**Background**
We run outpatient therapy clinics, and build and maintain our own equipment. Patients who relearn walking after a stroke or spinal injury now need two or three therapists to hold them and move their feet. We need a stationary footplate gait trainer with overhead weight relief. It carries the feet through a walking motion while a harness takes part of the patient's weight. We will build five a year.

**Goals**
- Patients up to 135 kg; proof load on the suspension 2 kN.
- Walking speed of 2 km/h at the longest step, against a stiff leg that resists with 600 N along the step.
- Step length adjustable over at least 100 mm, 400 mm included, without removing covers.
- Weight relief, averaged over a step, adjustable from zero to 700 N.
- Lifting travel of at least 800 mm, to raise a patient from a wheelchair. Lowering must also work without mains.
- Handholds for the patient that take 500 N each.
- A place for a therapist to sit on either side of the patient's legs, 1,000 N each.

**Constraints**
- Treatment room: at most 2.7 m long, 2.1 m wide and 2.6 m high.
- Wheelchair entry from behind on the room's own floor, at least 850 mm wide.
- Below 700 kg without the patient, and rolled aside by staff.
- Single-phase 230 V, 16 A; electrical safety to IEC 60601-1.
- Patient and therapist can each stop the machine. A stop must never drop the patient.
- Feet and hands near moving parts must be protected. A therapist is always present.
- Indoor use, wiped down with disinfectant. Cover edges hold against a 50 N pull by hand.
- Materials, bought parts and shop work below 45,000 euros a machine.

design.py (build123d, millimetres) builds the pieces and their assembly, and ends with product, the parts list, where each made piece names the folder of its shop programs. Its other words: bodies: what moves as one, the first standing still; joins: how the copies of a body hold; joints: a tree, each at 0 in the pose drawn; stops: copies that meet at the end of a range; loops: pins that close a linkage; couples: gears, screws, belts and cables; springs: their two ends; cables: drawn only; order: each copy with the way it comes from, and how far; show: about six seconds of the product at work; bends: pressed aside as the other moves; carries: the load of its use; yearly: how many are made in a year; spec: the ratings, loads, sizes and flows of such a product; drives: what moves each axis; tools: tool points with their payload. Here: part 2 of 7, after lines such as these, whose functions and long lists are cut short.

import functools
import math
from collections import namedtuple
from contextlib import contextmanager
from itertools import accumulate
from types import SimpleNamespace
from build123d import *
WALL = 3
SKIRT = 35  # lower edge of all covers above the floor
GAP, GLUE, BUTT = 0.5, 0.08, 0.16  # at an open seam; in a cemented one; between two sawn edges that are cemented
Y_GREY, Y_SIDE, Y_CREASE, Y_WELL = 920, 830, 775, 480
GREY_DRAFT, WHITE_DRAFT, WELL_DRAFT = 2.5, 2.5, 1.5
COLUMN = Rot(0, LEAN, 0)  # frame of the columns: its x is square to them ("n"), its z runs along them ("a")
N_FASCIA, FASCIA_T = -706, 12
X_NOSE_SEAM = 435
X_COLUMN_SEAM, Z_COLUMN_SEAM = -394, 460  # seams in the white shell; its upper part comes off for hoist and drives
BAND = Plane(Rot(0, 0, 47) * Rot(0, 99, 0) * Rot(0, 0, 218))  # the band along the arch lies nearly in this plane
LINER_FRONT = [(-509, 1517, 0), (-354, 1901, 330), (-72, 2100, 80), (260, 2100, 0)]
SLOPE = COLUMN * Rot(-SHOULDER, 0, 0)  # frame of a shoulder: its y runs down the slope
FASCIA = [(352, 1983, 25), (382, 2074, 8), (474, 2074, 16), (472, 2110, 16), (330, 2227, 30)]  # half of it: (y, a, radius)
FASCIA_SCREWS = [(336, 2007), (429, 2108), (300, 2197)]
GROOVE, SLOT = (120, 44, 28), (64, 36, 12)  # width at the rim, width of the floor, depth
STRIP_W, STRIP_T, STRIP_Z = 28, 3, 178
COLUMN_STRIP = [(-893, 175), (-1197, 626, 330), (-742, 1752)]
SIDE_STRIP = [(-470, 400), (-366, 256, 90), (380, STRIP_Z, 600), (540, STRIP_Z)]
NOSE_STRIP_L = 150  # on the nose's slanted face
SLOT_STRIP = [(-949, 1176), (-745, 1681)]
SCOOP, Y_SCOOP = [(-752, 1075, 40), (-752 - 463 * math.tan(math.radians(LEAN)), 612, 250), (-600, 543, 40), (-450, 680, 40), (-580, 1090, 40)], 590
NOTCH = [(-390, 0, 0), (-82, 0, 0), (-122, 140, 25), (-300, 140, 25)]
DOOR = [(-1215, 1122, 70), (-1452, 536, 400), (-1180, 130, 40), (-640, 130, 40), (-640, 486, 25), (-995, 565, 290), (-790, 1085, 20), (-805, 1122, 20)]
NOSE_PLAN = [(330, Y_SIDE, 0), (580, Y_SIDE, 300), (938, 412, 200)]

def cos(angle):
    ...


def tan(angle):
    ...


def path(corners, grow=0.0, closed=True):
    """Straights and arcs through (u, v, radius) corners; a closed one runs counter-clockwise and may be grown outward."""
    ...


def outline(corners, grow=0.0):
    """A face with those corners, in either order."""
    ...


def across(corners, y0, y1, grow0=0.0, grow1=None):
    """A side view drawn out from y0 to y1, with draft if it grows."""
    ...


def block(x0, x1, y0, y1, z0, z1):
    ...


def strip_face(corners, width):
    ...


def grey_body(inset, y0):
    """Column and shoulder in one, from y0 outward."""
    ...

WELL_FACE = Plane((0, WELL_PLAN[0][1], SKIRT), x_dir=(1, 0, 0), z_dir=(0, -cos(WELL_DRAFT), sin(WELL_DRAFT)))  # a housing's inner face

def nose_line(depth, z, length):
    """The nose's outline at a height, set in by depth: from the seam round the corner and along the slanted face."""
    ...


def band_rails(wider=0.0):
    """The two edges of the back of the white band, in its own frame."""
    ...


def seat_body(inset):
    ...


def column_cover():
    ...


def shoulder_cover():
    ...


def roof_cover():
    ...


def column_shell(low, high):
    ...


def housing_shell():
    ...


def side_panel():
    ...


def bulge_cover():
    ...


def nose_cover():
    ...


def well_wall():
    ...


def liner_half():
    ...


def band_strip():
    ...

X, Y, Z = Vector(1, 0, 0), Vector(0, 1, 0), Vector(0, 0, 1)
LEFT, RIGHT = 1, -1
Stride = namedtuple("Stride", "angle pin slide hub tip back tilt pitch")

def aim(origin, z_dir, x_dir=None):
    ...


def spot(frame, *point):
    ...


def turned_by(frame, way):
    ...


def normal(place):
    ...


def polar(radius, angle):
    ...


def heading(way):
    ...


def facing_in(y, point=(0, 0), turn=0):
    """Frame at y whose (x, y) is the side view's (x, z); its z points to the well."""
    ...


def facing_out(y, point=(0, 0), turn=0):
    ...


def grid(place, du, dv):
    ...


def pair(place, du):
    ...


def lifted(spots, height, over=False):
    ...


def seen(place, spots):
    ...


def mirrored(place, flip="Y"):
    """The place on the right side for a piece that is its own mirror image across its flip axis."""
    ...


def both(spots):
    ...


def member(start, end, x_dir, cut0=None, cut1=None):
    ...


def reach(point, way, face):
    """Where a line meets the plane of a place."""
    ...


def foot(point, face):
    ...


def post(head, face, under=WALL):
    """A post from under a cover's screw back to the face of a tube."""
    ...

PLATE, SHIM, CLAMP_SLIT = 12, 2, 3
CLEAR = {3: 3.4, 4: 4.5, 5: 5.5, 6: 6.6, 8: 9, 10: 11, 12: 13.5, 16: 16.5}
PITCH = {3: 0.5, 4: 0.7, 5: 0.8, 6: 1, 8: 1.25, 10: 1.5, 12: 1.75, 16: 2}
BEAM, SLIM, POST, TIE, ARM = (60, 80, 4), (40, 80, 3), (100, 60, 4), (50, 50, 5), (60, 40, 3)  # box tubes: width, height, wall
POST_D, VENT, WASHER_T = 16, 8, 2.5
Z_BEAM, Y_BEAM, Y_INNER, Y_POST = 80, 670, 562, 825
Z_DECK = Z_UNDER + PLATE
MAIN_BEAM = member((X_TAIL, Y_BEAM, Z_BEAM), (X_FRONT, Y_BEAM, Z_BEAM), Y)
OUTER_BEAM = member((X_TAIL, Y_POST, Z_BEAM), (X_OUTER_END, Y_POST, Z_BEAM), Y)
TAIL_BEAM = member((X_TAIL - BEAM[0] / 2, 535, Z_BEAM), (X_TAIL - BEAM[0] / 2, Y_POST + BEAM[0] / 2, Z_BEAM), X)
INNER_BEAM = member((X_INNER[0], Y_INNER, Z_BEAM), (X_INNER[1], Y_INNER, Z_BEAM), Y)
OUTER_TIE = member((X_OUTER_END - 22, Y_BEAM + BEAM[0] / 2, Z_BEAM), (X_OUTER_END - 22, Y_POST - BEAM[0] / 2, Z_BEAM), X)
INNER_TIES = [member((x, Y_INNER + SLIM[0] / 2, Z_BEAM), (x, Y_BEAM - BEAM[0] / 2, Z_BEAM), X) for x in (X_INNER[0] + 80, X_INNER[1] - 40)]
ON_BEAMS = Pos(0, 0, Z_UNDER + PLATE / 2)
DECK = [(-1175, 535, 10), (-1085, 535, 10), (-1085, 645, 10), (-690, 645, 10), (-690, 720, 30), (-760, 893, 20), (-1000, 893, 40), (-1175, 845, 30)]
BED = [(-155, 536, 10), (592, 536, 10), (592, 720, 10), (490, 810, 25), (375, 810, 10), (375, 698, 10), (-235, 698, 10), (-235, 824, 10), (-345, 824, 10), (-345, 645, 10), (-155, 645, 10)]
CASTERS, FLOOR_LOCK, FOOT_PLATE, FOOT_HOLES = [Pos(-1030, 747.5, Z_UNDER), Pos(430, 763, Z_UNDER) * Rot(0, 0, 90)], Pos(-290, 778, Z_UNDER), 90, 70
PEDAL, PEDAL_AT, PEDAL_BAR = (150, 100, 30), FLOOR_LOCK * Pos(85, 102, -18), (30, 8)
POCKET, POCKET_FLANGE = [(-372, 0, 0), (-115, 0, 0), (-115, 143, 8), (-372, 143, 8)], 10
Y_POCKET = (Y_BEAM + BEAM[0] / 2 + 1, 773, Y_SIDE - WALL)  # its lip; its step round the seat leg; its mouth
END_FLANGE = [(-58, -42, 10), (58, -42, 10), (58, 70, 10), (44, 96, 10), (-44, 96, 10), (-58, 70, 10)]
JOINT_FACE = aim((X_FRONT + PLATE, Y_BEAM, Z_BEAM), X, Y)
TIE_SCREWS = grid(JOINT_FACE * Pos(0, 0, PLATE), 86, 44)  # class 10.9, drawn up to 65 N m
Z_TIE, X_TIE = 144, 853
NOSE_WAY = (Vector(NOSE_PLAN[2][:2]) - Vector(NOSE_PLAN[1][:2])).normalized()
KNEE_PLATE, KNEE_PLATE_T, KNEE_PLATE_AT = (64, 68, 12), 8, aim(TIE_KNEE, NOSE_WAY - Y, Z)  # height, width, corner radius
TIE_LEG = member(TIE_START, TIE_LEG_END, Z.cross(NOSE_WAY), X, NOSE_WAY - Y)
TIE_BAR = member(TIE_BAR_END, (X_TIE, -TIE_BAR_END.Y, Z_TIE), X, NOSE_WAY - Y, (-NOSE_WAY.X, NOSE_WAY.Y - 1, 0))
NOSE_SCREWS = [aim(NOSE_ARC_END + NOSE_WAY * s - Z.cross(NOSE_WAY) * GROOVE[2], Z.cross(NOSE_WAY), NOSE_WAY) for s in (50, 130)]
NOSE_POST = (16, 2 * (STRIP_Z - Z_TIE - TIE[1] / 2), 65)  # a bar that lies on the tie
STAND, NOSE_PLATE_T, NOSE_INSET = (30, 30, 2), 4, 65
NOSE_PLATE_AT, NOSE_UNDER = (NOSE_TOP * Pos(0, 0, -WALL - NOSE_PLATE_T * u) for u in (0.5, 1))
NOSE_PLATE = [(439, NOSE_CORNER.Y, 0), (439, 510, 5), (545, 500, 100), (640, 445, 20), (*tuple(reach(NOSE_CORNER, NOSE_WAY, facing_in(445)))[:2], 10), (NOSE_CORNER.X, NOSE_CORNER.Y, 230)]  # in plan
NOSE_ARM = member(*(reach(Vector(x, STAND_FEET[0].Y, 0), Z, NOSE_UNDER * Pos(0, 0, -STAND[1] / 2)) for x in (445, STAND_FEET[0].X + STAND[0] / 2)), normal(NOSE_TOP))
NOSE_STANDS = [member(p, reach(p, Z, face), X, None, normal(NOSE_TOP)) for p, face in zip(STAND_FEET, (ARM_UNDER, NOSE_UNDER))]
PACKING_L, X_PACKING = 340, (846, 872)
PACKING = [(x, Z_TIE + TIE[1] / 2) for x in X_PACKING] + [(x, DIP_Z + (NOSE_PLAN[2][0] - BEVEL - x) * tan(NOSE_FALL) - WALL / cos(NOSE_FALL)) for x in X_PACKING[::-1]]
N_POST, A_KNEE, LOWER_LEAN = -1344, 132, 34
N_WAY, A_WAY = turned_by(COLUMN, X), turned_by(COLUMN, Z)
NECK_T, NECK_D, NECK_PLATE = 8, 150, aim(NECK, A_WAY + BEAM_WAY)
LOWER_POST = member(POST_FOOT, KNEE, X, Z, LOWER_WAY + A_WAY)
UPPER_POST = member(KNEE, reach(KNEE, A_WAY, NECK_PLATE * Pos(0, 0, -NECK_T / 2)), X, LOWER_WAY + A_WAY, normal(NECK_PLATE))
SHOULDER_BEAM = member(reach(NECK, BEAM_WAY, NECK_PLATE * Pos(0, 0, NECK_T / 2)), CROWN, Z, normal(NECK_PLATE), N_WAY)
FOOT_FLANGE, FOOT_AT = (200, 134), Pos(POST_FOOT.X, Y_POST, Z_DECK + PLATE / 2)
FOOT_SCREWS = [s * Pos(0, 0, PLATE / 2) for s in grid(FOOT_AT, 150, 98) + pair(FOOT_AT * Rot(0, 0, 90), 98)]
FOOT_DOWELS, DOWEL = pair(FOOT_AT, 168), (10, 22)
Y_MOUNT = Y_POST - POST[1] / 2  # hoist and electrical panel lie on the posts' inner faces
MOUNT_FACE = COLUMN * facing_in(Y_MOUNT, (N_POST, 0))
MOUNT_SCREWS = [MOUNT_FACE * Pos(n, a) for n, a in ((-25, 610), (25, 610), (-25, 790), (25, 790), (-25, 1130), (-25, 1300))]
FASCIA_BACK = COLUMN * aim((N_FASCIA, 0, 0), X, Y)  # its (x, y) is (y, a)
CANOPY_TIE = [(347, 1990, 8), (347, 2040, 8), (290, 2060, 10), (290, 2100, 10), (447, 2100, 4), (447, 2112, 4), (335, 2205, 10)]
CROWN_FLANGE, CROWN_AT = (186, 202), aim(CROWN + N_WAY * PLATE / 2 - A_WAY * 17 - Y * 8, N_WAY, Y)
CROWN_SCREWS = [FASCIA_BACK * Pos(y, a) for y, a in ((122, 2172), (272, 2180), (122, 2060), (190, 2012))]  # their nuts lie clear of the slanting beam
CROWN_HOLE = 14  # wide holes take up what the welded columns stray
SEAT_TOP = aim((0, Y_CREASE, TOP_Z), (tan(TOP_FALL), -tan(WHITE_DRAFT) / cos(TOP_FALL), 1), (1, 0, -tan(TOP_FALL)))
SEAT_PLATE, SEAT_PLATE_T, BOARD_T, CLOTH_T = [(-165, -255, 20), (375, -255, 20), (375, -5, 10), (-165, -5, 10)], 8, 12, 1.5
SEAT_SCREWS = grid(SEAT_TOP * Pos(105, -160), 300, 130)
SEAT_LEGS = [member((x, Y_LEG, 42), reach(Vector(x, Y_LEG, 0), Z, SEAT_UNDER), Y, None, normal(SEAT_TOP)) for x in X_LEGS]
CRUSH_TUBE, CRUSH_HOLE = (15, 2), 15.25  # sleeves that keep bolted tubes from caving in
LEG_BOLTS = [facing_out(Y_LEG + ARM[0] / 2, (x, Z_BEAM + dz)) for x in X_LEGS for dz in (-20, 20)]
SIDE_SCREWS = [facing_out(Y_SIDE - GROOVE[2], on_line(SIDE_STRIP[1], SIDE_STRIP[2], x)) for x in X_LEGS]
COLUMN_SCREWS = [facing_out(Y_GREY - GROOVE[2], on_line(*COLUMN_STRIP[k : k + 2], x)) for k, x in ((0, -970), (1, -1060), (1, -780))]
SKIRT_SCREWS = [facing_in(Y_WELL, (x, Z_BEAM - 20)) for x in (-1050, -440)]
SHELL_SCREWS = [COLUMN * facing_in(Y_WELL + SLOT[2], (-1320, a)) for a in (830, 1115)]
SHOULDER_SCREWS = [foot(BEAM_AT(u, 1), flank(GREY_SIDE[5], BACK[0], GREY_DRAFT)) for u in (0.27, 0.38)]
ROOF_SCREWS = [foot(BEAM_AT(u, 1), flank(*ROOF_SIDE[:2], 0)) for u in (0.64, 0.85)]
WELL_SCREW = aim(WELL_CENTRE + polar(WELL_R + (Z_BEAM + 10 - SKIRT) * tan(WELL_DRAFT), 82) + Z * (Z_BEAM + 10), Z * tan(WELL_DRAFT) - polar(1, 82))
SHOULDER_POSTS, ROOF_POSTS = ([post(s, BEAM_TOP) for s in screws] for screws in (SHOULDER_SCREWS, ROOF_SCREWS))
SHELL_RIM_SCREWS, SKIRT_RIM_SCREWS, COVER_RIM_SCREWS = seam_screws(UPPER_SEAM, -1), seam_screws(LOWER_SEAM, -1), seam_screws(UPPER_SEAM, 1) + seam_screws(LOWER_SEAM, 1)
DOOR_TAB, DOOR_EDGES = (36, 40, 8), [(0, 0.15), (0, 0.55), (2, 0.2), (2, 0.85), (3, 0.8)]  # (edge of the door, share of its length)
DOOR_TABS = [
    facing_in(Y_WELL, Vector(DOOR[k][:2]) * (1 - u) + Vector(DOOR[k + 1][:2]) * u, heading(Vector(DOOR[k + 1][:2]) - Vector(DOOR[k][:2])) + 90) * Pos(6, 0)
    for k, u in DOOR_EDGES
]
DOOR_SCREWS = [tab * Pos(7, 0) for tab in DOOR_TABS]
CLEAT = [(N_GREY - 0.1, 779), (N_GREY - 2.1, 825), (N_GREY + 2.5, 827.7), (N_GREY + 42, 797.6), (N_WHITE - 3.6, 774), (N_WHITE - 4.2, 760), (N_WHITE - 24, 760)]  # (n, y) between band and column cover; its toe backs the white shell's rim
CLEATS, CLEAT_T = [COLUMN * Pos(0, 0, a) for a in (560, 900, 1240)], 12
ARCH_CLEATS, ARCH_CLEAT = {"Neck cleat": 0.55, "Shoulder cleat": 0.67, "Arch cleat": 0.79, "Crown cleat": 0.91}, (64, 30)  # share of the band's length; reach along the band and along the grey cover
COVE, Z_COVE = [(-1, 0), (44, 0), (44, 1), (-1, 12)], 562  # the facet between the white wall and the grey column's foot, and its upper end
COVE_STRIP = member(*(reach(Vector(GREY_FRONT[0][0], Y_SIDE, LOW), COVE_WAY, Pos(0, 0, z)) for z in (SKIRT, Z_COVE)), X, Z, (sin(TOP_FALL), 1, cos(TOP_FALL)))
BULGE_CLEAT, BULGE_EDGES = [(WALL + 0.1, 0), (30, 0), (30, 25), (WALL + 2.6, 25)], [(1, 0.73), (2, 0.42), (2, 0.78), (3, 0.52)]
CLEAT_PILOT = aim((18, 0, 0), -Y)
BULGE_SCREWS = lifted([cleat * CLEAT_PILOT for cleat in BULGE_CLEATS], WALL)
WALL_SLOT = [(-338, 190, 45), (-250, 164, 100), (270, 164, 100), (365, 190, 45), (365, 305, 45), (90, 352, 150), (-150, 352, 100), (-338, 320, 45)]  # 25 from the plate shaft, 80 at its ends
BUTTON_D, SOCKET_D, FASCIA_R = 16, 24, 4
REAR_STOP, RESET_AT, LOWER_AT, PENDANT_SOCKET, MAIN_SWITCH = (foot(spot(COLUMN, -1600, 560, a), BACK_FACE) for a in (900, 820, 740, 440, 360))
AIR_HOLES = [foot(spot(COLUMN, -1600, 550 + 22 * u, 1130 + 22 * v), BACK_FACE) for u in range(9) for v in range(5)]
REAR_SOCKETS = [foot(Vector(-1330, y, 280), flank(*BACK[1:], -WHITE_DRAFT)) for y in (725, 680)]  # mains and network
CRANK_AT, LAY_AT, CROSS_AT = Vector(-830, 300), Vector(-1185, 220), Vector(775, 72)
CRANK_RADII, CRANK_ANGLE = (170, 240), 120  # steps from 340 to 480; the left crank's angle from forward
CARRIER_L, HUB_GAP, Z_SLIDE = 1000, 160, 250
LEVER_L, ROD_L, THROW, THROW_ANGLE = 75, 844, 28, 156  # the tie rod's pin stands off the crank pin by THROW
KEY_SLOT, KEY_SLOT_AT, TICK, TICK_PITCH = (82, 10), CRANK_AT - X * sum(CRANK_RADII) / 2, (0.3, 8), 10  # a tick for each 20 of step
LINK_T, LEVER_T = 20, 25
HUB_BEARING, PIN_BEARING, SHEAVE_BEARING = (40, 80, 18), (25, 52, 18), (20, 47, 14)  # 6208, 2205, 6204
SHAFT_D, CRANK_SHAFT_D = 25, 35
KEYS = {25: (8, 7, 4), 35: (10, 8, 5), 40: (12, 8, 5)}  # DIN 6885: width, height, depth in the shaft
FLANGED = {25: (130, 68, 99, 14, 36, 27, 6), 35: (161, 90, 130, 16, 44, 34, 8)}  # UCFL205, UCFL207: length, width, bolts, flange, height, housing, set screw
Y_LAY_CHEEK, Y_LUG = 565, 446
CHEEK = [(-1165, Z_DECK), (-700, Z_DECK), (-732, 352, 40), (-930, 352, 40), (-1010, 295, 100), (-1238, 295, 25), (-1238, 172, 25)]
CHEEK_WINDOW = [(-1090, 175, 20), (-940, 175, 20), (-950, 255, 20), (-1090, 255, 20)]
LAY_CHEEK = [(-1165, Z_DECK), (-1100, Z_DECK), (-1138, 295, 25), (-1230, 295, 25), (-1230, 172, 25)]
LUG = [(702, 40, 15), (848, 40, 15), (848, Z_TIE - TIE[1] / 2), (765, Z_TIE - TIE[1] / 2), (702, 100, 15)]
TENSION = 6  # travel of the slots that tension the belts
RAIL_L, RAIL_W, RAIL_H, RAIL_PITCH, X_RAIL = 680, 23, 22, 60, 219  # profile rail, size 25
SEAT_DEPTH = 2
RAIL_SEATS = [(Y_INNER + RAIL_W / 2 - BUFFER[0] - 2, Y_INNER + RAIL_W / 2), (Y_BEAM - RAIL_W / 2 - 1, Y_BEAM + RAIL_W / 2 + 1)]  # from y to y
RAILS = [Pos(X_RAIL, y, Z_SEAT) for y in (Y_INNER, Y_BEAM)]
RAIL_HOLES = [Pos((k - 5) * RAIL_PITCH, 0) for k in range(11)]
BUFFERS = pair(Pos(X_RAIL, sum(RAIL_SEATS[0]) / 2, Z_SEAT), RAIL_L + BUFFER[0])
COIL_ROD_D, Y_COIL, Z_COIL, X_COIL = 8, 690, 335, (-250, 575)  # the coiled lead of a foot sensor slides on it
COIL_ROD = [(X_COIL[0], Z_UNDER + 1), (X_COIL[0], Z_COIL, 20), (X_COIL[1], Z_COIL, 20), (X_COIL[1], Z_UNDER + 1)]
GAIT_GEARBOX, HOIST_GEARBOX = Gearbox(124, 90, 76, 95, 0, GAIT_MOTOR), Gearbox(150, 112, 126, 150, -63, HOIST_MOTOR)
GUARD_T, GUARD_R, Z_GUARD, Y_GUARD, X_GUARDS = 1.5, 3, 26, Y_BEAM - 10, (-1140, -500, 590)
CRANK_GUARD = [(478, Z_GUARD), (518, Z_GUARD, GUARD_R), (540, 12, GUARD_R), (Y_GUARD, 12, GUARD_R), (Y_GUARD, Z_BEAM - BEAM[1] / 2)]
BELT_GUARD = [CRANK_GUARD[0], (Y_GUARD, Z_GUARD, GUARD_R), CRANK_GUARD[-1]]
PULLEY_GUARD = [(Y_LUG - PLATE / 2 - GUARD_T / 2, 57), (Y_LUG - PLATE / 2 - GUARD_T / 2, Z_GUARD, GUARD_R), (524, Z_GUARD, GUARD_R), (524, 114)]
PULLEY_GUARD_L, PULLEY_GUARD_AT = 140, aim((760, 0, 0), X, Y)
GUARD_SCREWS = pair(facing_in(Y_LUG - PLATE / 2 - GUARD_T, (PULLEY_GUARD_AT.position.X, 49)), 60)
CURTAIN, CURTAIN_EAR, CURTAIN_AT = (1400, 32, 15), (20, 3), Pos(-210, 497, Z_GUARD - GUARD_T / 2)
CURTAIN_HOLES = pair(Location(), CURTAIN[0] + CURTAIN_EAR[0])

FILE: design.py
EDGE_LEAD_HOLE = WELL_FACE.location * Pos(-358, 295)


def stride(angle, radius=CRANK_RADII[-1]):
    """The linkage in side view at a crank angle."""
    pin = CRANK_AT + polar(radius, angle)
    slide = Vector(pin.X + math.sqrt(CARRIER_L**2 - (pin.Y - Z_SLIDE) ** 2), Z_SLIDE)
    hub, back = slide + (pin - slide) * HUB_GAP / CARRIER_L, pin + polar(THROW, angle + THROW_ANGLE)
    span = (back - hub).length
    lever = heading(back - hub) % 360 - math.degrees(math.acos((LEVER_L**2 + span**2 - ROD_L**2) / (2 * LEVER_L * span)))
    return Stride(angle, pin, slide, hub, hub + polar(LEVER_L, lever), back, heading(slide - pin), lever - 90)


STRIDES = {LEFT: stride(CRANK_ANGLE), RIGHT: stride(CRANK_ANGLE + 180)}

# ---------------------------------------------------------------- sizes of hoist and relief
# The rope is a bought length of 12-strand HMPE that breaks at 24 kN, 18 times the rated patient, and asks for sheaves of 10 diameters; it is renewed every year.
ROPE_X, ROPE_D, Y_ROPE, BASE_T = 15, 5, 725, 12
SHEAVE, SHEAVE_R = (102, 18), 45  # across the flanges, width; radius of the rope's middle
KEEPER_T, SHEAVE_SPACER, LUG_T = 3, 6, 15
ROPE_LANE = KEEPER_T + SHEAVE_SPACER + SHEAVE_BEARING[2] / 2  # from a lug's face
GUIDE_D, GUIDE_L, GUIDE_GAP, BUSHING = 20, 406, 203, (32, 42)
A_GUIDE, A_FLOAT, FLOAT, RELIEF_RANGE = 470, 515, 20, (-35, 40)
SPRING_WIRE, SPRING_D, SPRING_COILS, SPRING_FREE, SPRING_L = 6, 52, 12, 220, 180
A_SETTER, A_HEAD = A_FLOAT + LINK_T + SPRING_L, A_GUIDE + GUIDE_L - LINK_T  # undersides of the driven plate and the head block
RELIEF = COLUMN * Pos(N_POST, Y_ROPE, 0)
RELIEF_PLATE, BASE_REACH, RANGER_AT = (262, 70), Y_MOUNT - BASE_T - Y_ROPE, (30, -22)
SCREW_D, SCREW_LEAD, NUT, NUT_HOLES, SUPPORT_H = 16, 4, (28, 40, 48, 10), 38, 70
FLOAT_DROP = 62  # of its sheave under the sliding plate
DRUM, Y_DRUM = (100, 44, 124, 6), Y_ROPE - 11  # barrel, its width, flanges, their thickness
WRAPS, WRAP_PITCH, ROPE_STOP = 5.75, 5.5, (14, 10)  # with the hook at walking height; nearly three wraps stay on with it at the bottom
DRUM_AT, Y_HOIST_CHEEK, PILLARS = Vector(N_POST + SHEAVE_R + (DRUM[0] + ROPE_D) / 2, 1235), 638, (64, 164)
HOIST_GEARBOX_AT = COLUMN * facing_in(Y_HOIST_CHEEK - PLATE / 2, DRUM_AT, 180)
DRUM_SHAFT = (Y_HOIST_CHEEK - PLATE / 2 - HOIST_GEARBOX.width, Y_MOUNT - BASE_T)
HOIST_BASE = [(-135, 455, 15), (135, 455, 15), (135, 885, 15), (60, 950, 30), (60, 1070, 30), (148, 1125, 15), (148, 1340, 15), (-50, 1340, 15), (-50, 950, 30), (-135, 885, 15)]
Sheave = namedtuple("Sheave", "place into out")


def sheave(before, corner, after, side):
    """A sheave in a corner of the rope: its lug's face, with x into the rope's wrap, and where the rope meets and leaves it."""
    into, out = (corner - before).normalized(), (after - corner).normalized()
    half = into.get_angle(out) / 2
    axis = into.cross(out).normalized() * side
    centre = corner + (out - into).normalized() * SHEAVE_R / cos(half)
    return Sheave(aim(centre - axis * ROPE_LANE, axis, into - out), corner - into * SHEAVE_R * tan(half), corner + out * SHEAVE_R * tan(half))


ROPE_LINE = [spot(RELIEF, -SHEAVE_R, 0, A_FLOAT), spot(RELIEF, -SHEAVE_R, 0, 1640), Vector(ROPE_X, 0, 2279), Vector(ROPE_X, 0, 0)]
CORNER_SHEAVE, DROP_SHEAVE = sheave(*ROPE_LINE[:3], -1), sheave(*ROPE_LINE[1:], -1)
FLOAT_SHEAVE = RELIEF * facing_in(ROPE_LANE, (0, A_FLOAT - FLOAT_DROP), -90)
BOSS_PLATE, BOSS_PLATE_AT = (76, 110, 8), SHOULDER_BEAM.place * aim((0, POST[1] / 2, 105), Y, X)  # spreads the boss's load over the tube's wall
CORNER_BOSS, BOSS_D = post(CORNER_SHEAVE.place, BOSS_PLATE_AT * Pos(0, 0, BOSS_PLATE[2]), 0), 36
DROP_WAY = Vector(ROPE_X - ROPE_LINE[1].X, -ROPE_LINE[1].Y, 0).normalized()
DROP_START = spot(DROP_SHEAVE.place, 0, 0, -LUG_T / 2) - DROP_WAY * 25
DROP_LUG, DROP_LUG_W = member(DROP_START, reach(DROP_START, DROP_WAY, FASCIA_BACK * Pos(0, 0, -PLATE)), Z, None, N_WAY), 50
LOAD_PIN_AT = aim(spot(DROP_SHEAVE.place, 0, 0, KEEPER_T), normal(DROP_SHEAVE.place), Z)
PIN_FLAT, PIN_LOCK = 6.5, aim((DROP_LUG_W / 2, 0, -KEEPER_T - LUG_T / 2), X)  # a set screw on its flat keeps the load pin's measuring axis upright
# The rope hangs free in the fairlead to 5 deg of slant; beyond that, to 27 deg and in any direction, it lies on the polished flare.
# The controller ends the lift at RISE, the limit switch trips 2 above that, and the hook stop has 13 more to the fairlead's plate.
Z_FAIRLEAD, FAIRLEAD_T, RISE, LIFT = 2164, 10, 50, 900  # underside and thickness of that plate; the hook's travel above and below walking height
FAIRLEAD_AT = aim((ROPE_X, 0, Z_FAIRLEAD + FAIRLEAD_T / 2), Z, -DROP_WAY)  # its x points to the sheave
FAIRLEAD_NOSE, FAIRLEAD_ROOT = (20, 26), 70  # reach and half width; half width at the tie
FAIRLEAD_STEPS, FAIRLEAD_PRESS = [(25, 6), (22, 9.5)], 0.04  # its collar, and its seat in the plate
THROAT, FLARE_R, FLARE_L = 12, 30, 13.5
LIMIT_AT, LIMIT_THREAD, LIMIT_BODY, PLUNGER = Pos(-13, 12.5), 8, (10, 36), (4, 14)  # its plunger: across, stroke
LIMIT_SEAT = FAIRLEAD_AT * LIMIT_AT * Pos(0, 0, FAIRLEAD_T / 2)

# ---------------------------------------------------------------- sizes of spreader, harness and handrails
Z_UNDERSIDE, Z_BARS = LINER_FRONT[-1][1], 1990
BUSH, BUSH_LIP, BUSH_FLARE = (106, 94, 22), (120, 2), 8  # a flared throat into which the eye rises; rope and hook stop swing 16 deg in it untouched
BUSH_AT = Pos(ROPE_X, 0, Z_UNDERSIDE - BUSH_LIP[1])
FERRULE, HOOK_STOP = (10, 18), (44, 4)
CROSS_BAR, SIDE_BAR, SWIVEL, SWIVEL_PIN = (40, 414, 30), (224, 30, 40), 30, (22, 6)
SWIVEL_SCREW, THRUST_T, STOP_T, STOP_BORE = (12, 35, 10), 1.5, 3, 10.1  # shoulder, its length, thread
Z_STOP = Z_BARS - CROSS_BAR[2] / 2 - 2 * THRUST_T + SWIVEL_SCREW[1]
EYE = (18, 5, 34)  # radius of the ring, of its wire; its middle over the base
EYE_PIN, EYE_PIN_Z = (3, 20), 8  # drilled through nut and screw once they are tight
THIMBLE = (10, 2.5)
Z_ROPE_END = Z_STOP + STOP_T + EYE[2] + EYE[0] - EYE[1] + 2 * THIMBLE[0]
WEBBING_T, PADDING_T = 2, 4
TORSO, Z_TORSO, CUFF, Z_CUFF, Y_CUFF = (220, 290, 185, 62), 1245, (186, 186, 95, 62), 925, 95  # depth, width, height, corner radius
STRAP_W, STRAP_X, STRAP_FOOT, LEG_STRAP_W, LEG_STRAP_X = 25, 80, (35, 1283), 40, 28
BAR_DOWEL, BAR_DOWELS = (6, 20), 26  # a pair of dowels stands so far apart
FITTING_T, FITTING_W, ANCHOR, HOOK_L = 4, 35, (42, 40), 30  # anchors and snap hooks; an anchor above and below its screw; a hook from bar to bar
LOOP_R, SEWN_L, LOOP_L, TAIL_L = (FITTING_T + WEBBING_T) / 2, 55, 65, 110  # webbing round a bar; a sewn lap; a loop on the harness; the free end by which a strap is set
YOKE = [(0, 1440, 20), (30, 1470, 30), (78, 1525, 12), (45, 1555, 12), (0, 1510, 20)]
CHEST_STRAP_FOOT, SHOULDER_Y, BELT_PAD, CUFF_FLAP = (55, 1540), 62, (82, 35), (90, 88)  # pad: height, wrap round the corners; flap: height, reach past the middle
Z_RAIL, RAIL_TUBE, INNER_TUBE, RAIL_BEND, Y_RAIL = 1015, (40, 4), (31.75, 6), 95, 340
SCOOP_WALL = aim((SCOOP[0][0], Y_SCOOP, SCOOP[0][1]), N_WAY - Y * (100 * tan(WHITE_DRAFT) / (Y_SCOOP - Y_WELL + 10)), -A_WAY)  # its x runs down the wall
ROOT_PLATE, ROOT_AT, ROOT_SEAT_T, SOCKET = (150, 70, 20), SCOOP_WALL * Pos(102, -55), 30, (50, 5, 55)
ROOT_SPACER = (20, 4)  # the screws clamp these, not the shell
ROOT_SCREWS = grid(ROOT_AT * Pos(36, 0, ROOT_PLATE[2]), 44, 42)
ROOT_FACE = ROOT_AT * Pos(0, 0, ROOT_PLATE[2])
ROOT = reach(spot(ROOT_FACE, 0, 0, 0), A_WAY, Pos(0, 0, Z_RAIL))
X_COLLARS, COLLAR, X_SLEEVE, SLEEVE_D = (-127, 141), (54, 20), (-65, 90), 55
RAIL_LINE = [Vector(-480, 500, Z_RAIL), Vector(-260, Y_RAIL, Z_RAIL), Vector(X_COLLARS[0], Y_RAIL, Z_RAIL)]
ROOT_WAY = (RAIL_LINE[0] - ROOT).normalized()
RAIL_LINE.insert(0, ROOT + ROOT_WAY * 15)
RAIL_SOCKET = member(ROOT, ROOT + ROOT_WAY * SOCKET[2], normal(ROOT_FACE), normal(ROOT_FACE))
INNER_RAIL = member((-222, Y_RAIL, Z_RAIL), (192, Y_RAIL, Z_RAIL), Y)
STIFFENER = member(RAIL_LINE[0], RAIL_LINE[0] + ROOT_WAY * 200, Z)  # a length of the inner tube lines the rail where it bends most
GRIP_KNEE, GRIP_TIP = Vector(240, Y_RAIL, Z_RAIL), Vector(432, 100, 1220)
GRIP_WAY, GRIP = (GRIP_TIP - GRIP_KNEE).normalized(), (50, 240, 6)  # across, long, thickness of its end
GRIP_PLANE = aim(GRIP_KNEE, X.cross(GRIP_WAY), X)
GRIP_AT = aim(GRIP_TIP - GRIP_WAY * GRIP[1], GRIP_WAY, -X)
RAIL_PIN_D, RAIL_STEP = 8, 25  # a pin from below locks each tube end; the inner rail has a second hole for each
RAIL_PINS = [aim((-160, Y_RAIL, Z_RAIL), -Z, X), aim((170, Y_RAIL, Z_RAIL), normal(GRIP_PLANE), X)]
STOP_BOX, STOP_ROOM, STOP_BOX_AT = (56, 44, 48), (30, 28, 7), GRIP_AT * Pos(0, 0, -30)
ROOT_BACK, LEAD_HOLE = ROOT_AT * Pos(0, 0, -ROOT_SPACER[1]), 12
ROOT_HOLE = foot(ROOT, ROOT_AT)  # for the stop button's lead
RAIL_EARTH = ROOT_BACK * aim((36, 0, -ROOT_SEAT_T), -Z, Y)
ARM_AT = ROOT_BACK * Pos(-30, 0, -ROOT_SEAT_T - ARM[1] / 2)
ARM_KNEE = reach(ARM_AT.position, turned_by(ARM_AT, Y), facing_out(Y_POST))
CROSS_ARM = member(spot(ARM_AT, 0, -ROOT_PLATE[1] / 2, 0), ARM_KNEE + turned_by(ARM_AT, Y) * ARM[1] / 2, A_WAY)
REACH_ARM = member(*(reach(ARM_KNEE, N_WAY, face) for face in (COLUMN * aim((N_POST + POST[0] / 2, 0, 0), X), ARM_AT * Pos(0, 0, -ARM[1] / 2))), A_WAY, None, normal(ARM_AT))
ARM_CAP_PLAY, ARM_CAP_SINK = 0.25, 4  # a cap is welded all round into each end of the cross arm, and keeps it square under the handrail's twist
ARM_CAPS = [CROSS_ARM.place * aim((0, 0, z), way, X) * Pos(0, 0, -ARM_CAP_SINK - ARM[2] / 2) for z, way in ((0, -Z), (CROSS_ARM.length, Z))]

# ---------------------------------------------------------------- sizes of the electrical panel
PANEL, PANEL_T, EAR_T = [(-212, 310, 10), (160, 310, 10), (160, 1440, 10), (-50, 1440, 10), (-50, 1265, 10), (-212, 1265, 10)], 5, 5
ON_PANEL = MOUNT_FACE * Pos(0, 0, PANEL_T)
Unit = namedtuple("Unit", "at size")  # middle on the panel; width, height, depth
TRANSFORMER, FILTER = Unit((-87, 450), (230, 230, 110)), Unit((100, 420), (60, 110, 45))
LOWERING = Unit((88, 1320), (130, 180, 80))
GAIT_DRIVE, HOIST_DRIVE, RELIEF_DRIVE = Unit((-145, 965), (90, 180, 170)), Unit((-40, 965), (50, 160, 140)), Unit((90, 965), (50, 160, 140))
A_DIN, DIN_RAIL, DIN_SCREWS = 700, (350, 35, 7.5), (-190, 135)  # IEC 60715 top-hat rail
BREAKER, CONTACTOR, SAFETY_RELAY = Unit((-182, A_DIN), (36, 85, 70)), Unit((-138, A_DIN), (45, 78, 90)), Unit((-89, A_DIN), (45, 100, 115))
SUPPLY, CONTROLLER, LIMITER = Unit((-34, A_DIN), (55, 125, 115)), Unit((48, A_DIN), (100, 100, 75)), Unit((120, A_DIN), (35, 90, 60))
BOARD, BOARD_AT, BOARD_HOLES, SPACER_H = (110, 80, 1.6), ON_PANEL * Pos(-130, 1210), (100, 70), 10
BOARD_CORNER, BOARD_PLUGS = 3, [(32, -28), (-32, 28), (-32, -28), (32, 28)]  # controller, load pin, right foot, left foot
EARTH_STUDS, EARTH_WASHER_T, LUG_L = [ON_PANEL * Pos(100, a) for a in (540, 560, 580)], 1, 22  # inlet, right and left handrail


# ---------------------------------------------------------------- features; each works on the piece being built
STEEL, STRONG, SHAFTING, ALUMINIUM, STAINLESS = "mild steel S235", "structural steel S355", "steel C45", "aluminium 6061-T6", "stainless steel 304"
GREY, WHITE, ORANGE, BLACK, PALE = "#55565a plastic", "white plastic", "#f47b16 plastic", "black plastic", "#c9c7c4 plastic"
ORANGE_CLOTH, BLACK_CLOTH, PALE_CLOTH, GREY_CLOTH = "#f47b16 fabric", "black fabric", "#c9c7c4 fabric", "#55565a fabric"
FRAME_PAINT, LINK_PAINT, ZINC, BRIGHT, POLISHED = "#34363a paint", "#8c8f94 paint", "zinc steel", "steel", "polished stainless steel"
PIECES, FLIPS = {}, {}
TAP_ROOM, LEAD_IN = 3, 0.6  # pitches drilled past a blind thread; chamfer at the mouth of a bored seat
BELOW = (Align.CENTER, Align.CENTER, Align.MIN)


def made(name, material, finish, flip="Y", **more):
    """Lists a piece. flip: the axis across which it is its own mirror image, so that it serves on both sides."""
    PIECES[name], FLIPS[name] = {"folder": name.lower().replace(" ", "_"), "material": material, "finish": finish, **more}, flip
    return lambda make: make


def bought(name, what, finish=None, grams=None, flip="Y", **more):
    PIECES[name], FLIPS[name] = {"bought": what, **{k: v for k, v in dict(finish=finish, grams=grams, **more).items() if v}}, flip
    return lambda make: make


def threads(m, depth, spots, male=False, pitch=None):
    return [{"male": male, "d": m, "pitch": pitch or PITCH[m], "from": list(s.position), "to": list(spot(s, 0, 0, -depth))} for s in spots]


def plate(face, thickness):
    extrude(Pos(0, 0, -thickness / 2) * face, thickness, dir=Z)


def rounded(width, height, radius):
    return outline([(u * width / 2, v * height / 2, radius) for u, v in ((1, 1), (-1, 1), (-1, -1), (1, -1))])


def disc(d):
    return Face(Wire.make_circle(d / 2))


def link(r0, r1, length):
    """Two circles, at the origin and along x, and their tangents."""
    a = math.degrees(math.acos((r0 - r1) / length))
    p, q = (lambda t: polar(r0, t)), (lambda t: polar(r1, t) + X * length)
    return Face(Wire([Edge.make_three_point_arc(p(a), p(180), p(-a)), Edge.make_line(p(-a), q(-a)), Edge.make_three_point_arc(q(-a), q(0), q(a)), Edge.make_line(q(a), p(a))]))


def slot(length, width):
    return Pos((width - length) / 2, 0) * link(width / 2, width / 2, length - width)


def box_section(size):
    w, h, wall = size
    return Face(rounded(w, h, 2 * wall).outer_wire(), [rounded(w - 2 * wall, h - 2 * wall, wall).outer_wire()])


def ring(d, bore):
    return Face(Wire.make_circle(d / 2), [Wire.make_circle(bore / 2)])


def sawn(section, size):
    """A length of stock with the end cuts of a member."""
    extrude(Pos(0, 0, -200) * section, size.length + 400, dir=Z)
    split(bisect_by=Plane((0, 0, 0), z_dir=size.cuts[0]), keep=Keep.TOP)
    split(bisect_by=Plane((0, 0, size.length), z_dir=size.cuts[1]), keep=Keep.BOTTOM)


def cut_out(face, spots=(Location(),)):
    for s in spots:
        extrude(s * Pos(0, 0, -150) * face, 300, dir=normal(s), mode=Mode.SUBTRACT)


def holes(d, spots, depth=150):
    """Holes to that depth on both sides of the spots."""
    with Locations(*spots):
        Hole(d / 2, depth)


def countersunk(m, spots, depth=30):
    with Locations(*lifted(spots, 0.5)):
        CounterSinkHole(CLEAR[m] / 2, 1.12 * m + 0.5, depth, 90)


def lead_in(d, spots):
    with Locations(*spots):
        Cone(d / 2, d / 2 + LEAD_IN, LEAD_IN, align=(Align.CENTER, Align.CENTER, Align.MAX), mode=Mode.SUBTRACT)


def both_faces(thickness):
    return [Pos(0, 0, thickness / 2), Rot(180, 0, 0) * Pos(0, 0, thickness / 2)]


def milled_seats(lanes, low):
    """Shallow seats that run through along x."""
    for y0, y1 in lanes:
        add(block(-1000, 1000, y0, y1, low, low + SEAT_DEPTH), mode=Mode.SUBTRACT)


def tapped(m, depth, spots):
    core, floor = (m - PITCH[m]) / 2, -depth - TAP_ROOM * PITCH[m]
    corners = [(0, 0), (m / 2, 0), (m / 2, -depth), (core, -depth), (core, floor), (0, floor - core / tan(59))]
    with Locations(*spots):
        add(Solid.revolve(Plane.XZ * outline(corners), 360, Axis.Z), mode=Mode.SUBTRACT)


def reamed(d, depth, spots):
    core, floor = d / 2 - 0.1, -depth - 0.5
    corners = [(0, 0), (d / 2, 0), (d / 2, -depth), (core, -depth), (core, floor), (0, floor - core / tan(59))]
    with Locations(*spots):
        add(Solid.revolve(Plane.XZ * outline(corners), 360, Axis.Z), mode=Mode.SUBTRACT)


def half_section(outer, inner=(), edge=0.6, start=0.0):
    """(r, z) round steps of (diameter, length) and a bore of such steps; outside corners are chamfered."""

    def side(steps):
        ends = list(accumulate((length for _, length in steps), initial=start))
        return [Vector(d / 2, z) for (d, _), z0, z1 in zip(steps, ends, ends[1:]) for z in (z0, z1)]

    corners, points = side(outer) + side(inner or [(0, sum(length for _, length in outer))])[::-1], []
    for a, p, b in zip(corners[-1:] + corners, corners, corners[1:] + corners[:1]):
        broken = edge and p.X > 0 and (p - a).cross(b - p).Z > 0 and min((p - a).length, (b - p).length) > 2.5 * edge
        points += [p + (q - p).normalized() * edge for q in (a, b)] if broken else [p]
    return [(p.X, p.Y) for p in points]


def lathed(*steps, **more):
    revolve(Plane.XZ * outline(half_section(*steps, **more)), Axis.Z)


def keyseat(d, length, z):
    """A shaft's keyway toward +x."""
    width, _, depth = KEYS[d]
    extrude(aim((d / 2 - depth, 0, z), X, Z) * slot(length + 0.2, width), d / 2, dir=X, mode=Mode.SUBTRACT)


def keyway(d):
    """A hub's keyway toward +x."""
    width, height, depth = KEYS[d]
    top = d / 2 + height - depth + 0.3
    cut_out(Pos(top / 2, 0) * rounded(top, width, 0))


def swept(section, line):
    sweep(Plane(line @ 0, x_dir=Z, z_dir=line % 0) * section, line)


def band(corners, width, thickness):
    """A strip along a line in the xy plane."""
    swept(rounded(width, thickness, 0), path(corners, closed=False))


def round_tips(part, corners, radius, ends):
    """Rounds those ends (0, -1) of a band."""
    for end in ends:
        tip = min(part.faces(), key=lambda f: (f.center() - Vector(corners[end][:2])).length)
        fillet(tip.edges().sort_by(SortBy.LENGTH)[:2], radius)


def belt_line(size, thickness):
    """The middle of a padded belt, open at the back."""
    x, y, r = size[0] / 2 - thickness / 2, size[1] / 2 - thickness / 2, size[3] - thickness / 2
    return [(-x, -0.5), (-x, -y, r), (x, -y, r), (x, y, r), (-x, y, r), (-x, 0.5)]


def right_hand(left):
    with BuildPart() as part:
        add(left.mirror(Plane.XZ))
    return part.part


# ---------------------------------------------------------------- covers
@made("Column cover left", "ABS", GREY)
@functools.cache
def make_column_cover_left():
    with BuildPart() as part:
        add(column_cover())
        countersunk(4, seen(COLUMN, COLUMN_SCREWS + COVER_RIM_SCREWS), 6)
    return part.part


@made("Shoulder cover left", "ABS", GREY)
@functools.cache
def make_shoulder_cover_left():
    with BuildPart() as part:
        add(shoulder_cover())
        countersunk(4, seen(COLUMN, SHOULDER_SCREWS), 6)
    return part.part


@made("Column shell left", "ABS", WHITE)
@functools.cache
def make_column_shell_left():
    with BuildPart() as part:
        add(column_shell(Z_COLUMN_SEAM + GAP, 2400))
        countersunk(4, SHELL_SCREWS + SHELL_RIM_SCREWS, 6)
        holes(ROOT_SPACER[0] + 1, lifted(ROOT_SCREWS, -ROOT_PLATE[2]), 6)
        holes(VENT, AIR_HOLES, 6)
        holes(BUTTON_D + 0.5, [REAR_STOP], 6)
        holes(LEAD_HOLE, [ROOT_HOLE], 6)
    return part.part


@made("Column skirt left", "ABS", WHITE)
@functools.cache
def make_column_skirt_left():
    with BuildPart() as part:
        add(column_shell(SKIRT, Z_COLUMN_SEAM))
        countersunk(4, SKIRT_SCREWS + SKIRT_RIM_SCREWS, 6)
    return part.part


@made("Column skirt right", "ABS", WHITE)
def make_column_skirt_right():
    with BuildPart() as part:
        add(make_column_skirt_left().mirror(Plane.XZ))
        holes(SOCKET_D + 0.5, [mirrored(s) for s in REAR_SOCKETS], 6)
    return part.part


@made("Housing left", "ABS", WHITE)
@functools.cache
def make_housing_left():
    with BuildPart() as part:
        add(housing_shell())
        add(across(WALL_SLOT, Y_WELL - 20, Y_WELL + 20), mode=Mode.SUBTRACT)
        holes(CLEAR[6], SEAT_SCREWS + BULGE_SCREWS + [EDGE_LEAD_HOLE], 6)
    return part.part


@made("Side panel left", "ABS", WHITE)
@functools.cache
def make_side_panel_left():
    with BuildPart() as part:
        add(side_panel())
        countersunk(4, SIDE_SCREWS, 6)
    return part.part


@made("Pedal pocket left", "PA12", WHITE)
@functools.cache
def make_pedal_pocket_left():
    lip, step_y, mouth = Y_POCKET
    with BuildPart() as part:
        for corners, back in ((POCKET, lip), (NOTCH, step_y)):
            add([across(corners, back, mouth, WALL), across(corners, mouth - WALL, mouth, POCKET_FLANGE)])
        for corners, back in ((POCKET, lip), (NOTCH, step_y)):
            add(across(corners, back + WALL, mouth), mode=Mode.SUBTRACT)
        add(across(POCKET, lip, mouth) & block(-500, 0, lip, mouth, 0, Z_DECK + 1), mode=Mode.SUBTRACT)
        with Locations(*lifted(pair(FLOOR_LOCK, FOOT_HOLES), PLATE)):  # the lip passes over the floor lock's screws
            Box(16, 200, 18, mode=Mode.SUBTRACT)
        split(bisect_by=Plane.XY.offset(SKIRT), keep=Keep.TOP)
    return part.part


@made("Bulge left", "ABS", WHITE)
def make_bulge_left():
    with BuildPart() as part:
        add(bulge_cover())
    return part.part


@made("Liner left", "ABS", WHITE)
@functools.cache
def make_liner_left():
    with BuildPart() as part:
        add(liner_half())
        holes(BUSH[0] + 0.2, seen(SLOPE, [BUSH_AT]), 30)
    return part.part


@made("Band left", "ABS", WHITE)
def make_band_left():
    with BuildPart() as part:
        add(band_strip())
    return part.part


@made("Cove left", "ABS", WHITE)
def make_cove_left():
    with BuildPart() as part:
        sawn(outline(COVE), COVE_STRIP)
    return part.part


@made("Roof", "ABS", GREY)
def make_roof():
    with BuildPart() as part:
        add(roof_cover())
        countersunk(4, both(ROOF_SCREWS), 6)
    return part.part


@made("Nose", "ABS", WHITE)
def make_nose():
    with BuildPart() as part:
        add(nose_cover())
        countersunk(4, both(NOSE_SCREWS), 6)
    return part.part


@made("Well wall", "ABS", WHITE)
def make_well_wall():
    with BuildPart() as part:
        add(well_wall())
        countersunk(4, both([WELL_SCREW]), 6)
    return part.part


def across_middle(half):
    return outline(half + [(-u, v, r) for u, v, r in half[::-1]])


FASCIA_HOLES = [Pos(side * y, a) for y, a in FASCIA_SCREWS for side in (LEFT, RIGHT)]


@made("Fascia", "ABS", GREY)
def make_fascia():
    with BuildPart() as part:
        plate(across_middle(FASCIA), FASCIA_T)
        fillet(part.edges().group_by(Axis.Z)[-1], FASCIA_R)
        holes(CLEAR[6], FASCIA_HOLES)
    return part.part


DOOR_AT = facing_in(Y_WELL + WALL / 2)
TICKS = [Vector(CRANK_AT.X - r, CRANK_AT.Y + KEY_SLOT[1] + TICK[1] / 2) for r in range(CRANK_RADII[0], CRANK_RADII[1] + 1, TICK_PITCH)]


@made("Door left", "ABS", WHITE)
def make_door_left():
    with BuildPart() as part:
        plate(outline(DOOR), WALL)
        countersunk(4, seen(DOOR_AT, DOOR_SCREWS))
        cut_out(slot(*KEY_SLOT), [Pos(KEY_SLOT_AT)])
        with Locations(*(Pos(tick.X, tick.Y, WALL / 2) for tick in TICKS)):
            Box(*TICK, 0.6, mode=Mode.SUBTRACT)
    return part.part


@made("Door tab", "ABS", WHITE)
def make_door_tab():
    with BuildPart() as part:
        plate(rounded(*DOOR_TAB[:2], 4), DOOR_TAB[2])
        holes(5, seen(DOOR_TABS[0], DOOR_SCREWS[:1]))
    return part.part


@made("Band cleat", "ABS", WHITE, "Z")
def make_band_cleat():
    with BuildPart() as part:
        plate(outline(CLEAT), CLEAT_T)
    return part.part

@functools.cache
def cleat_seat(name):
    """A cleat's frame in the corner between band and grey cover, with x along the band's back; and the angle of that corner."""
    inner, outer = (BAND.location * rail for rail in band_rails())
    corner, along = outer @ ARCH_CLEATS[name], outer % ARCH_CLEATS[name]
    frame = aim(corner, along, reach(inner.distance_to_with_closest_points(corner)[1], along, aim(corner, along)) - corner)
    frame *= Rot(180 * (turned_by(frame, Y).dot(BAND.z_dir) > 0), 0, 0)
    skin = Shell(grey_body(0, 200).faces())
    near, far_point = (spot(frame.inverse(), *skin.distance_to_with_closest_points(spot(frame, *p))[1]) for p in ((4, 2), (25, 20)))
    return frame * Pos(near.X - near.Y / tan(heading(far_point - near)), 0), heading(far_point - near)


def arch_cleat(name):
    (along_band, along_cover), angle = ARCH_CLEAT, cleat_seat(name)[1]
    with BuildPart() as part:
        plate(outline([(0, 0), (along_band, 0), (along_band, 10), tuple(polar(along_cover, angle))[:2]], -BUTT), CLEAT_T)
    return part.part


for name in ARCH_CLEATS:
    made(name, "ABS", WHITE, "Z")


@made("Bulge cleat", "ABS", WHITE, "Z")
def make_bulge_cleat():
    with BuildPart() as part:
        plate(outline(BULGE_CLEAT), CLEAT_T)
        holes(3.8, [CLEAT_PILOT])
    return part.part


@made("Column strip", "acrylic", ORANGE, "Z")
def make_column_strip():
    with BuildPart() as part:
        plate(strip_face(COLUMN_STRIP, STRIP_W), STRIP_T)
    return part.part


@made("Side strip", "acrylic", ORANGE, "Z")
def make_side_strip():
    with BuildPart() as part:
        plate(strip_face(SIDE_STRIP, STRIP_W), STRIP_T)
        split(bisect_by=Plane.YZ.offset(X_NOSE_SEAM - GAP), keep=Keep.BOTTOM)
    return part.part


def nose_strip_line():
    depth = GROOVE[2] - STRIP_T / 2
    line, _ = nose_line(depth, 0, NOSE_STRIP_L + STRIP_W / 2)
    corner = reach(line @ 1, NOSE_WAY, facing_out((line @ 0).Y))
    return [(X_NOSE_SEAM + GAP, corner.Y), (corner.X, corner.Y, NOSE_PLAN[1][2] - depth), ((line @ 1).X, (line @ 1).Y)]


@made("Nose strip", "acrylic", ORANGE, "Z")
def make_nose_strip():
    with BuildPart() as part:
        band(nose_strip_line(), STRIP_W, STRIP_T)
        round_tips(part, nose_strip_line(), STRIP_W / 2 - 0.5, [-1])
    return part.part


@made("Slot strip", "acrylic", BLACK, "Z")
def make_slot_strip():
    with BuildPart() as part:
        plate(strip_face(SLOT_STRIP, STRIP_W - 8), STRIP_T)
    return part.part


@made("Rope bush", "PA12", WHITE)
def make_rope_bush():
    with BuildPart() as part:
        outer, inner, lip = BUSH[0] / 2, BUSH[1] / 2, BUSH_LIP[0] / 2
        revolve(Plane.XZ * outline([(inner, 0, BUSH_FLARE), (lip, 0, 1), (lip, BUSH_LIP[1]), (outer, BUSH_LIP[1]), (outer, BUSH[2]), (inner, BUSH[2], 3)]), Axis.Z)
    return part.part


# ---------------------------------------------------------------- seats
def seat_above(inset, height):
    return (SEAT_TOP.inverse() * seat_body(inset)) & block(-400, 600, -400, 200, height, 400)


@made("Seat cover left", "fabric", ORANGE_CLOTH)
@functools.cache
def make_seat_cover_left():  # vinyl cloth, stretched over the foam and glued round the board's edge
    with BuildPart() as part:
        add(seat_above(0, 0))
        add(SEAT_TOP.inverse() * seat_body(CLOTH_T), mode=Mode.SUBTRACT)
    return part.part


@made("Seat foam left", "foam", "#e8dfb0 plastic")
@functools.cache
def make_seat_foam_left():
    with BuildPart() as part:
        add(seat_above(CLOTH_T, BOARD_T))
    return part.part


@made("Seat board", "plywood", "plywood", "Z")
def make_seat_board():
    with BuildPart() as part:
        under_foam = seat_above(CLOTH_T + 0.5, BOARD_T).faces().sort_by(Axis.Z)[0]
        plate(Pos(0, 0, -BOARD_T) * under_foam, BOARD_T)
        holes(3.5, seen(SEAT_TOP, SEAT_SCREWS))
    return part.part


@made("Seat plate", STEEL, FRAME_PAINT, "Z")
def make_seat_plate():
    with BuildPart() as part:
        plate(outline(SEAT_PLATE), SEAT_PLATE_T)
        cut_out(rounded(260, 150, 30), [Pos(105, -140)])
        holes(CLEAR[5], seen(SEAT_TOP, SEAT_SCREWS))
    return part.part


def seat_leg(size):
    with BuildPart() as part:
        sawn(box_section(ARM), size)
        holes(CRUSH_HOLE, [s for s in seen(size.place, LEG_BOLTS) if abs(s.position.Y) < 1])
    return part.part


@made("Rear seat leg left", STEEL, FRAME_PAINT)
def make_rear_seat_leg_left():
    return seat_leg(SEAT_LEGS[0])


@made("Front seat leg left", STEEL, FRAME_PAINT)
def make_front_seat_leg_left():
    return seat_leg(SEAT_LEGS[1])


# ---------------------------------------------------------------- base frame
def tube(section, size, vent=False):
    with BuildPart() as part:
        sawn(box_section(section), size)
        if vent:
            holes(VENT, [aim((0, 0, size.length / 2 + 20 * (size.length > 200)), X)])
    return part.part


@made("Main beam", STEEL, FRAME_PAINT, "X")
def make_main_beam():
    with BuildPart() as part:
        sawn(box_section(BEAM), MAIN_BEAM)
        holes(CRUSH_HOLE, seen(MAIN_BEAM.place, LEG_BOLTS))
    return part.part


@made("Crush sleeve", STEEL, FRAME_PAINT)
def make_crush_sleeve():
    return washer_plate(CRUSH_TUBE[0], CRUSH_TUBE[0] - 2 * CRUSH_TUBE[1], BEAM[0])


@made("Outer beam", STEEL, FRAME_PAINT)
def make_outer_beam():
    return tube(BEAM, OUTER_BEAM)


@made("Tail beam", STEEL, FRAME_PAINT)
def make_tail_beam():
    return tube(BEAM, TAIL_BEAM)


@made("Inner beam", STEEL, FRAME_PAINT)
def make_inner_beam():
    return tube(SLIM, INNER_BEAM)


@made("Outer tie", STEEL, FRAME_PAINT)
def make_outer_tie():
    return tube(SLIM, OUTER_TIE, vent=True)


@made("Inner tie", STEEL, FRAME_PAINT)
def make_inner_tie():
    return tube(SLIM, INNER_TIES[0], vent=True)


def foot_screws(place):
    return grid(place, FOOT_HOLES, FOOT_HOLES)


@made("Deck", STEEL, FRAME_PAINT, "Z")
def make_deck():
    with BuildPart() as part:
        plate(outline(DECK), PLATE)
        holes(12, seen(ON_BEAMS, FOOT_SCREWS))
        holes(DOWEL[0], seen(ON_BEAMS, FOOT_DOWELS))
        holes(8, seen(ON_BEAMS, foot_screws(CASTERS[0])))
    return part.part


@made("Bed left", STEEL, FRAME_PAINT)
def make_bed_left():
    with BuildPart() as part:
        plate(outline(BED), PLATE)
        cut_out(slot(520, 46), [Pos(X_RAIL + 20, 611)])
        milled_seats(RAIL_SEATS, PLATE / 2 - SEAT_DEPTH)
        holes(COIL_ROD_D + 0.2, [Pos(x, Y_COIL) for x in X_COIL])
        holes(6, seen(ON_BEAMS, [rail * hole for rail in RAILS for hole in RAIL_HOLES] + BUFFERS))
        holes(8, seen(ON_BEAMS, foot_screws(CASTERS[1])))
        holes(CLEAR[8], seen(ON_BEAMS, foot_screws(FLOOR_LOCK)))
    return part.part


def flange_bolts(place, bore):
    return pair(place, FLANGED[bore][2])


def tension_slots(place, bore):
    cut_out(slot(CLEAR[12] + 2 * TENSION, CLEAR[12] + 0.5), flange_bolts(place, bore))
    cut_out(slot(bore + 8 + 2 * TENSION, bore + 8), [place])


LAY_SEAT = Pos(LAY_AT) * Rot(0, 0, 90)


@made("Cheek", STEEL, FRAME_PAINT, "Z")
def make_cheek():
    with BuildPart() as part:
        plate(outline(CHEEK), PLATE)
        cut_out(outline(CHEEK_WINDOW))
        tension_slots(Pos(CRANK_AT), CRANK_SHAFT_D)
        holes(SHAFT_D + 12, [LAY_SEAT])
        holes(12, flange_bolts(LAY_SEAT, SHAFT_D))
        holes(CLEAR[8], grid(LAY_SEAT, GAIT_GEARBOX.holes, GAIT_GEARBOX.holes))
    return part.part


@made("Inner cheek", STEEL, FRAME_PAINT, "Z")
def make_inner_cheek():
    with BuildPart() as part:
        plate(outline(LAY_CHEEK), PLATE)
        holes(SHAFT_D + 12, [LAY_SEAT])
        holes(12, flange_bolts(LAY_SEAT, SHAFT_D))
    return part.part


def end_flange(d):
    with BuildPart() as part:
        plate(outline(END_FLANGE), PLATE)
        holes(d, seen(JOINT_FACE, TIE_SCREWS))
    return part.part


@made("Beam flange", STEEL, FRAME_PAINT, "X")
def make_beam_flange():
    return end_flange(10)


@made("Tie flange", STEEL, FRAME_PAINT, "X")
def make_tie_flange():
    return end_flange(CLEAR[10])


@made("Tie leg", STEEL, FRAME_PAINT)
def make_tie_leg():
    return tube(TIE, TIE_LEG)


@made("Tie bar", STEEL, FRAME_PAINT)
def make_tie_bar():
    return tube(TIE, TIE_BAR, vent=True)


@made("Knee plate", STEEL, FRAME_PAINT)
def make_knee_plate():
    with BuildPart() as part:
        plate(rounded(*KNEE_PLATE), KNEE_PLATE_T)
        holes(2 * VENT, [Location()])  # the leg vents through it into the bar
    return part.part


@made("Bearing lug", STEEL, FRAME_PAINT, "Z")
def make_bearing_lug():
    with BuildPart() as part:
        plate(outline(LUG), PLATE)
        tension_slots(Pos(CROSS_AT), SHAFT_D)
        holes(5, seen(facing_in(Y_LUG), GUARD_SCREWS))
    return part.part


GUARDS_AT = [aim(((start + end) / 2, 0, 0), X, Y) for start, end in zip(X_GUARDS, X_GUARDS[1:])]


def curtain_holes(k):
    """A guard takes one end of the curtain, and has that hole twice so that it serves on both sides."""
    hole = GUARDS_AT[k].inverse() * CURTAIN_AT * CURTAIN_HOLES[k]
    return [hole, Pos(0, 0, -2 * hole.position.Z) * hole]


@made("Crank guard", STEEL, FRAME_PAINT, "Z")
def make_crank_guard():
    with BuildPart() as part:
        band(CRANK_GUARD, X_GUARDS[1] - X_GUARDS[0] - 2, GUARD_T)
        holes(CLEAR[4], curtain_holes(0), 5)
    return part.part


@made("Belt guard", STEEL, FRAME_PAINT, "Z")
def make_belt_guard():
    with BuildPart() as part:
        band(BELT_GUARD, X_GUARDS[2] - X_GUARDS[1] - 2, GUARD_T)
        holes(CLEAR[4], curtain_holes(1), 5)
    return part.part


@made("Coil rod", STAINLESS, "stainless steel", "Z")
def make_coil_rod():
    with BuildPart() as part:
        swept(disc(COIL_ROD_D), path(COIL_ROD, closed=False))
    return part.part


@made("Pulley guard", STEEL, FRAME_PAINT, "Z")
def make_pulley_guard():
    with BuildPart() as part:
        band(PULLEY_GUARD, PULLEY_GUARD_L, GUARD_T)
        holes(CLEAR[5], seen(PULLEY_GUARD_AT, GUARD_SCREWS), 5)
    return part.part


@made("Nose post", STEEL, FRAME_PAINT)
def make_nose_post():
    with BuildPart() as part:
        Box(*NOSE_POST, align=BELOW)
        tapped(4, 12, [Rot(180, 0, 0)])
    return part.part


@made("Nose plate", STEEL, FRAME_PAINT, "Z")
def make_nose_plate():
    corners = [(*tuple(spot(NOSE_PLATE_AT.inverse(), *reach(Vector(x, y), Z, NOSE_PLATE_AT)))[:2], r) for x, y, r in NOSE_PLATE]
    with BuildPart() as part:
        plate(outline(corners), NOSE_PLATE_T)
    return part.part


@made("Nose arm", STEEL, FRAME_PAINT)
def make_nose_arm():
    return tube(STAND, NOSE_ARM)


@made("Rear nose stand left", STEEL, FRAME_PAINT)
def make_rear_nose_stand_left():
    return tube(STAND, NOSE_STANDS[0], vent=True)


@made("Front nose stand left", STEEL, FRAME_PAINT)
def make_front_nose_stand_left():
    return tube(STAND, NOSE_STANDS[1], vent=True)


@made("Nose packing", "ABS", BLACK)
def make_nose_packing():
    with BuildPart() as part:
        extrude(outline([(x - X_TIE, z - Z_TIE) for x, z in PACKING]), PACKING_L)
    return part.part


@made("Pedal", "PA12", ORANGE, "X")
def make_pedal():
    with BuildPart() as part:
        with BuildSketch(Plane.XY.offset(-14)):
            Ellipse(PEDAL[0] / 2, PEDAL[1] / 2)
        extrude(amount=PEDAL[2])
        fillet(part.edges().group_by(Axis.Z)[-1], 7)
        with BuildSketch(Plane.XY.offset(-12)), Locations((0, -45)):
            RectangleRounded(70, 60, 6)
        extrude(amount=PEDAL[2] - 10)
        with Locations((0, -25)):  # socket for the floor lock's lever
            Box(PEDAL_BAR[0] + 0.3, 110, PEDAL_BAR[1] + 0.3, mode=Mode.SUBTRACT)
    return part.part


# ---------------------------------------------------------------- columns and canopy frame
@made("Foot flange", STEEL, FRAME_PAINT)
def make_foot_flange():
    with BuildPart() as part:
        plate(rounded(*FOOT_FLANGE, 12), PLATE)
        holes(CLEAR[12], seen(FOOT_AT, FOOT_SCREWS))
        holes(DOWEL[0] + 0.05, seen(FOOT_AT, FOOT_DOWELS))
    return part.part


@made("Lower post", STEEL, FRAME_PAINT)
def make_lower_post():
    return tube(POST, LOWER_POST, vent=True)


@made("Upper post left", STEEL, FRAME_PAINT)
def make_upper_post_left():
    with BuildPart() as part:
        sawn(box_section(POST), UPPER_POST)
        holes(CRUSH_HOLE, seen(UPPER_POST.place, MOUNT_SCREWS))
    return part.part


@made("Neck plate", STEEL, FRAME_PAINT)
def make_neck_plate():
    with BuildPart() as part:
        plate(ring(NECK_D, 20), NECK_T)
    return part.part


@made("Shoulder beam left", STEEL, FRAME_PAINT)
def make_shoulder_beam_left():
    return tube(POST, SHOULDER_BEAM)


@made("Crown flange", STEEL, FRAME_PAINT, "Z")
def make_crown_flange():
    with BuildPart() as part:
        plate(rounded(*CROWN_FLANGE, 12), PLATE)
        holes(CROWN_HOLE, seen(CROWN_AT, CROWN_SCREWS))
    return part.part


CANOPY_TIE_AT = FASCIA_BACK * Pos(0, 0, -PLATE / 2)


@made("Canopy tie", STEEL, FRAME_PAINT)
def make_canopy_tie():
    with BuildPart() as part:
        plate(across_middle(CANOPY_TIE), PLATE)
        countersunk(10, seen(CANOPY_TIE_AT, both(CROWN_SCREWS)))
        holes(6, FASCIA_HOLES)
    return part.part


@made("Drop lug", STEEL, FRAME_PAINT)
def make_drop_lug():
    with BuildPart() as part:
        sawn(rounded(DROP_LUG_W, LUG_T, 0), DROP_LUG)
        holes(16, seen(DROP_LUG.place, [DROP_SHEAVE.place]))
        holes(6, seen(DROP_LUG.place, [LOAD_PIN_AT * PIN_LOCK]), DROP_LUG_W / 2 - 5)
    return part.part
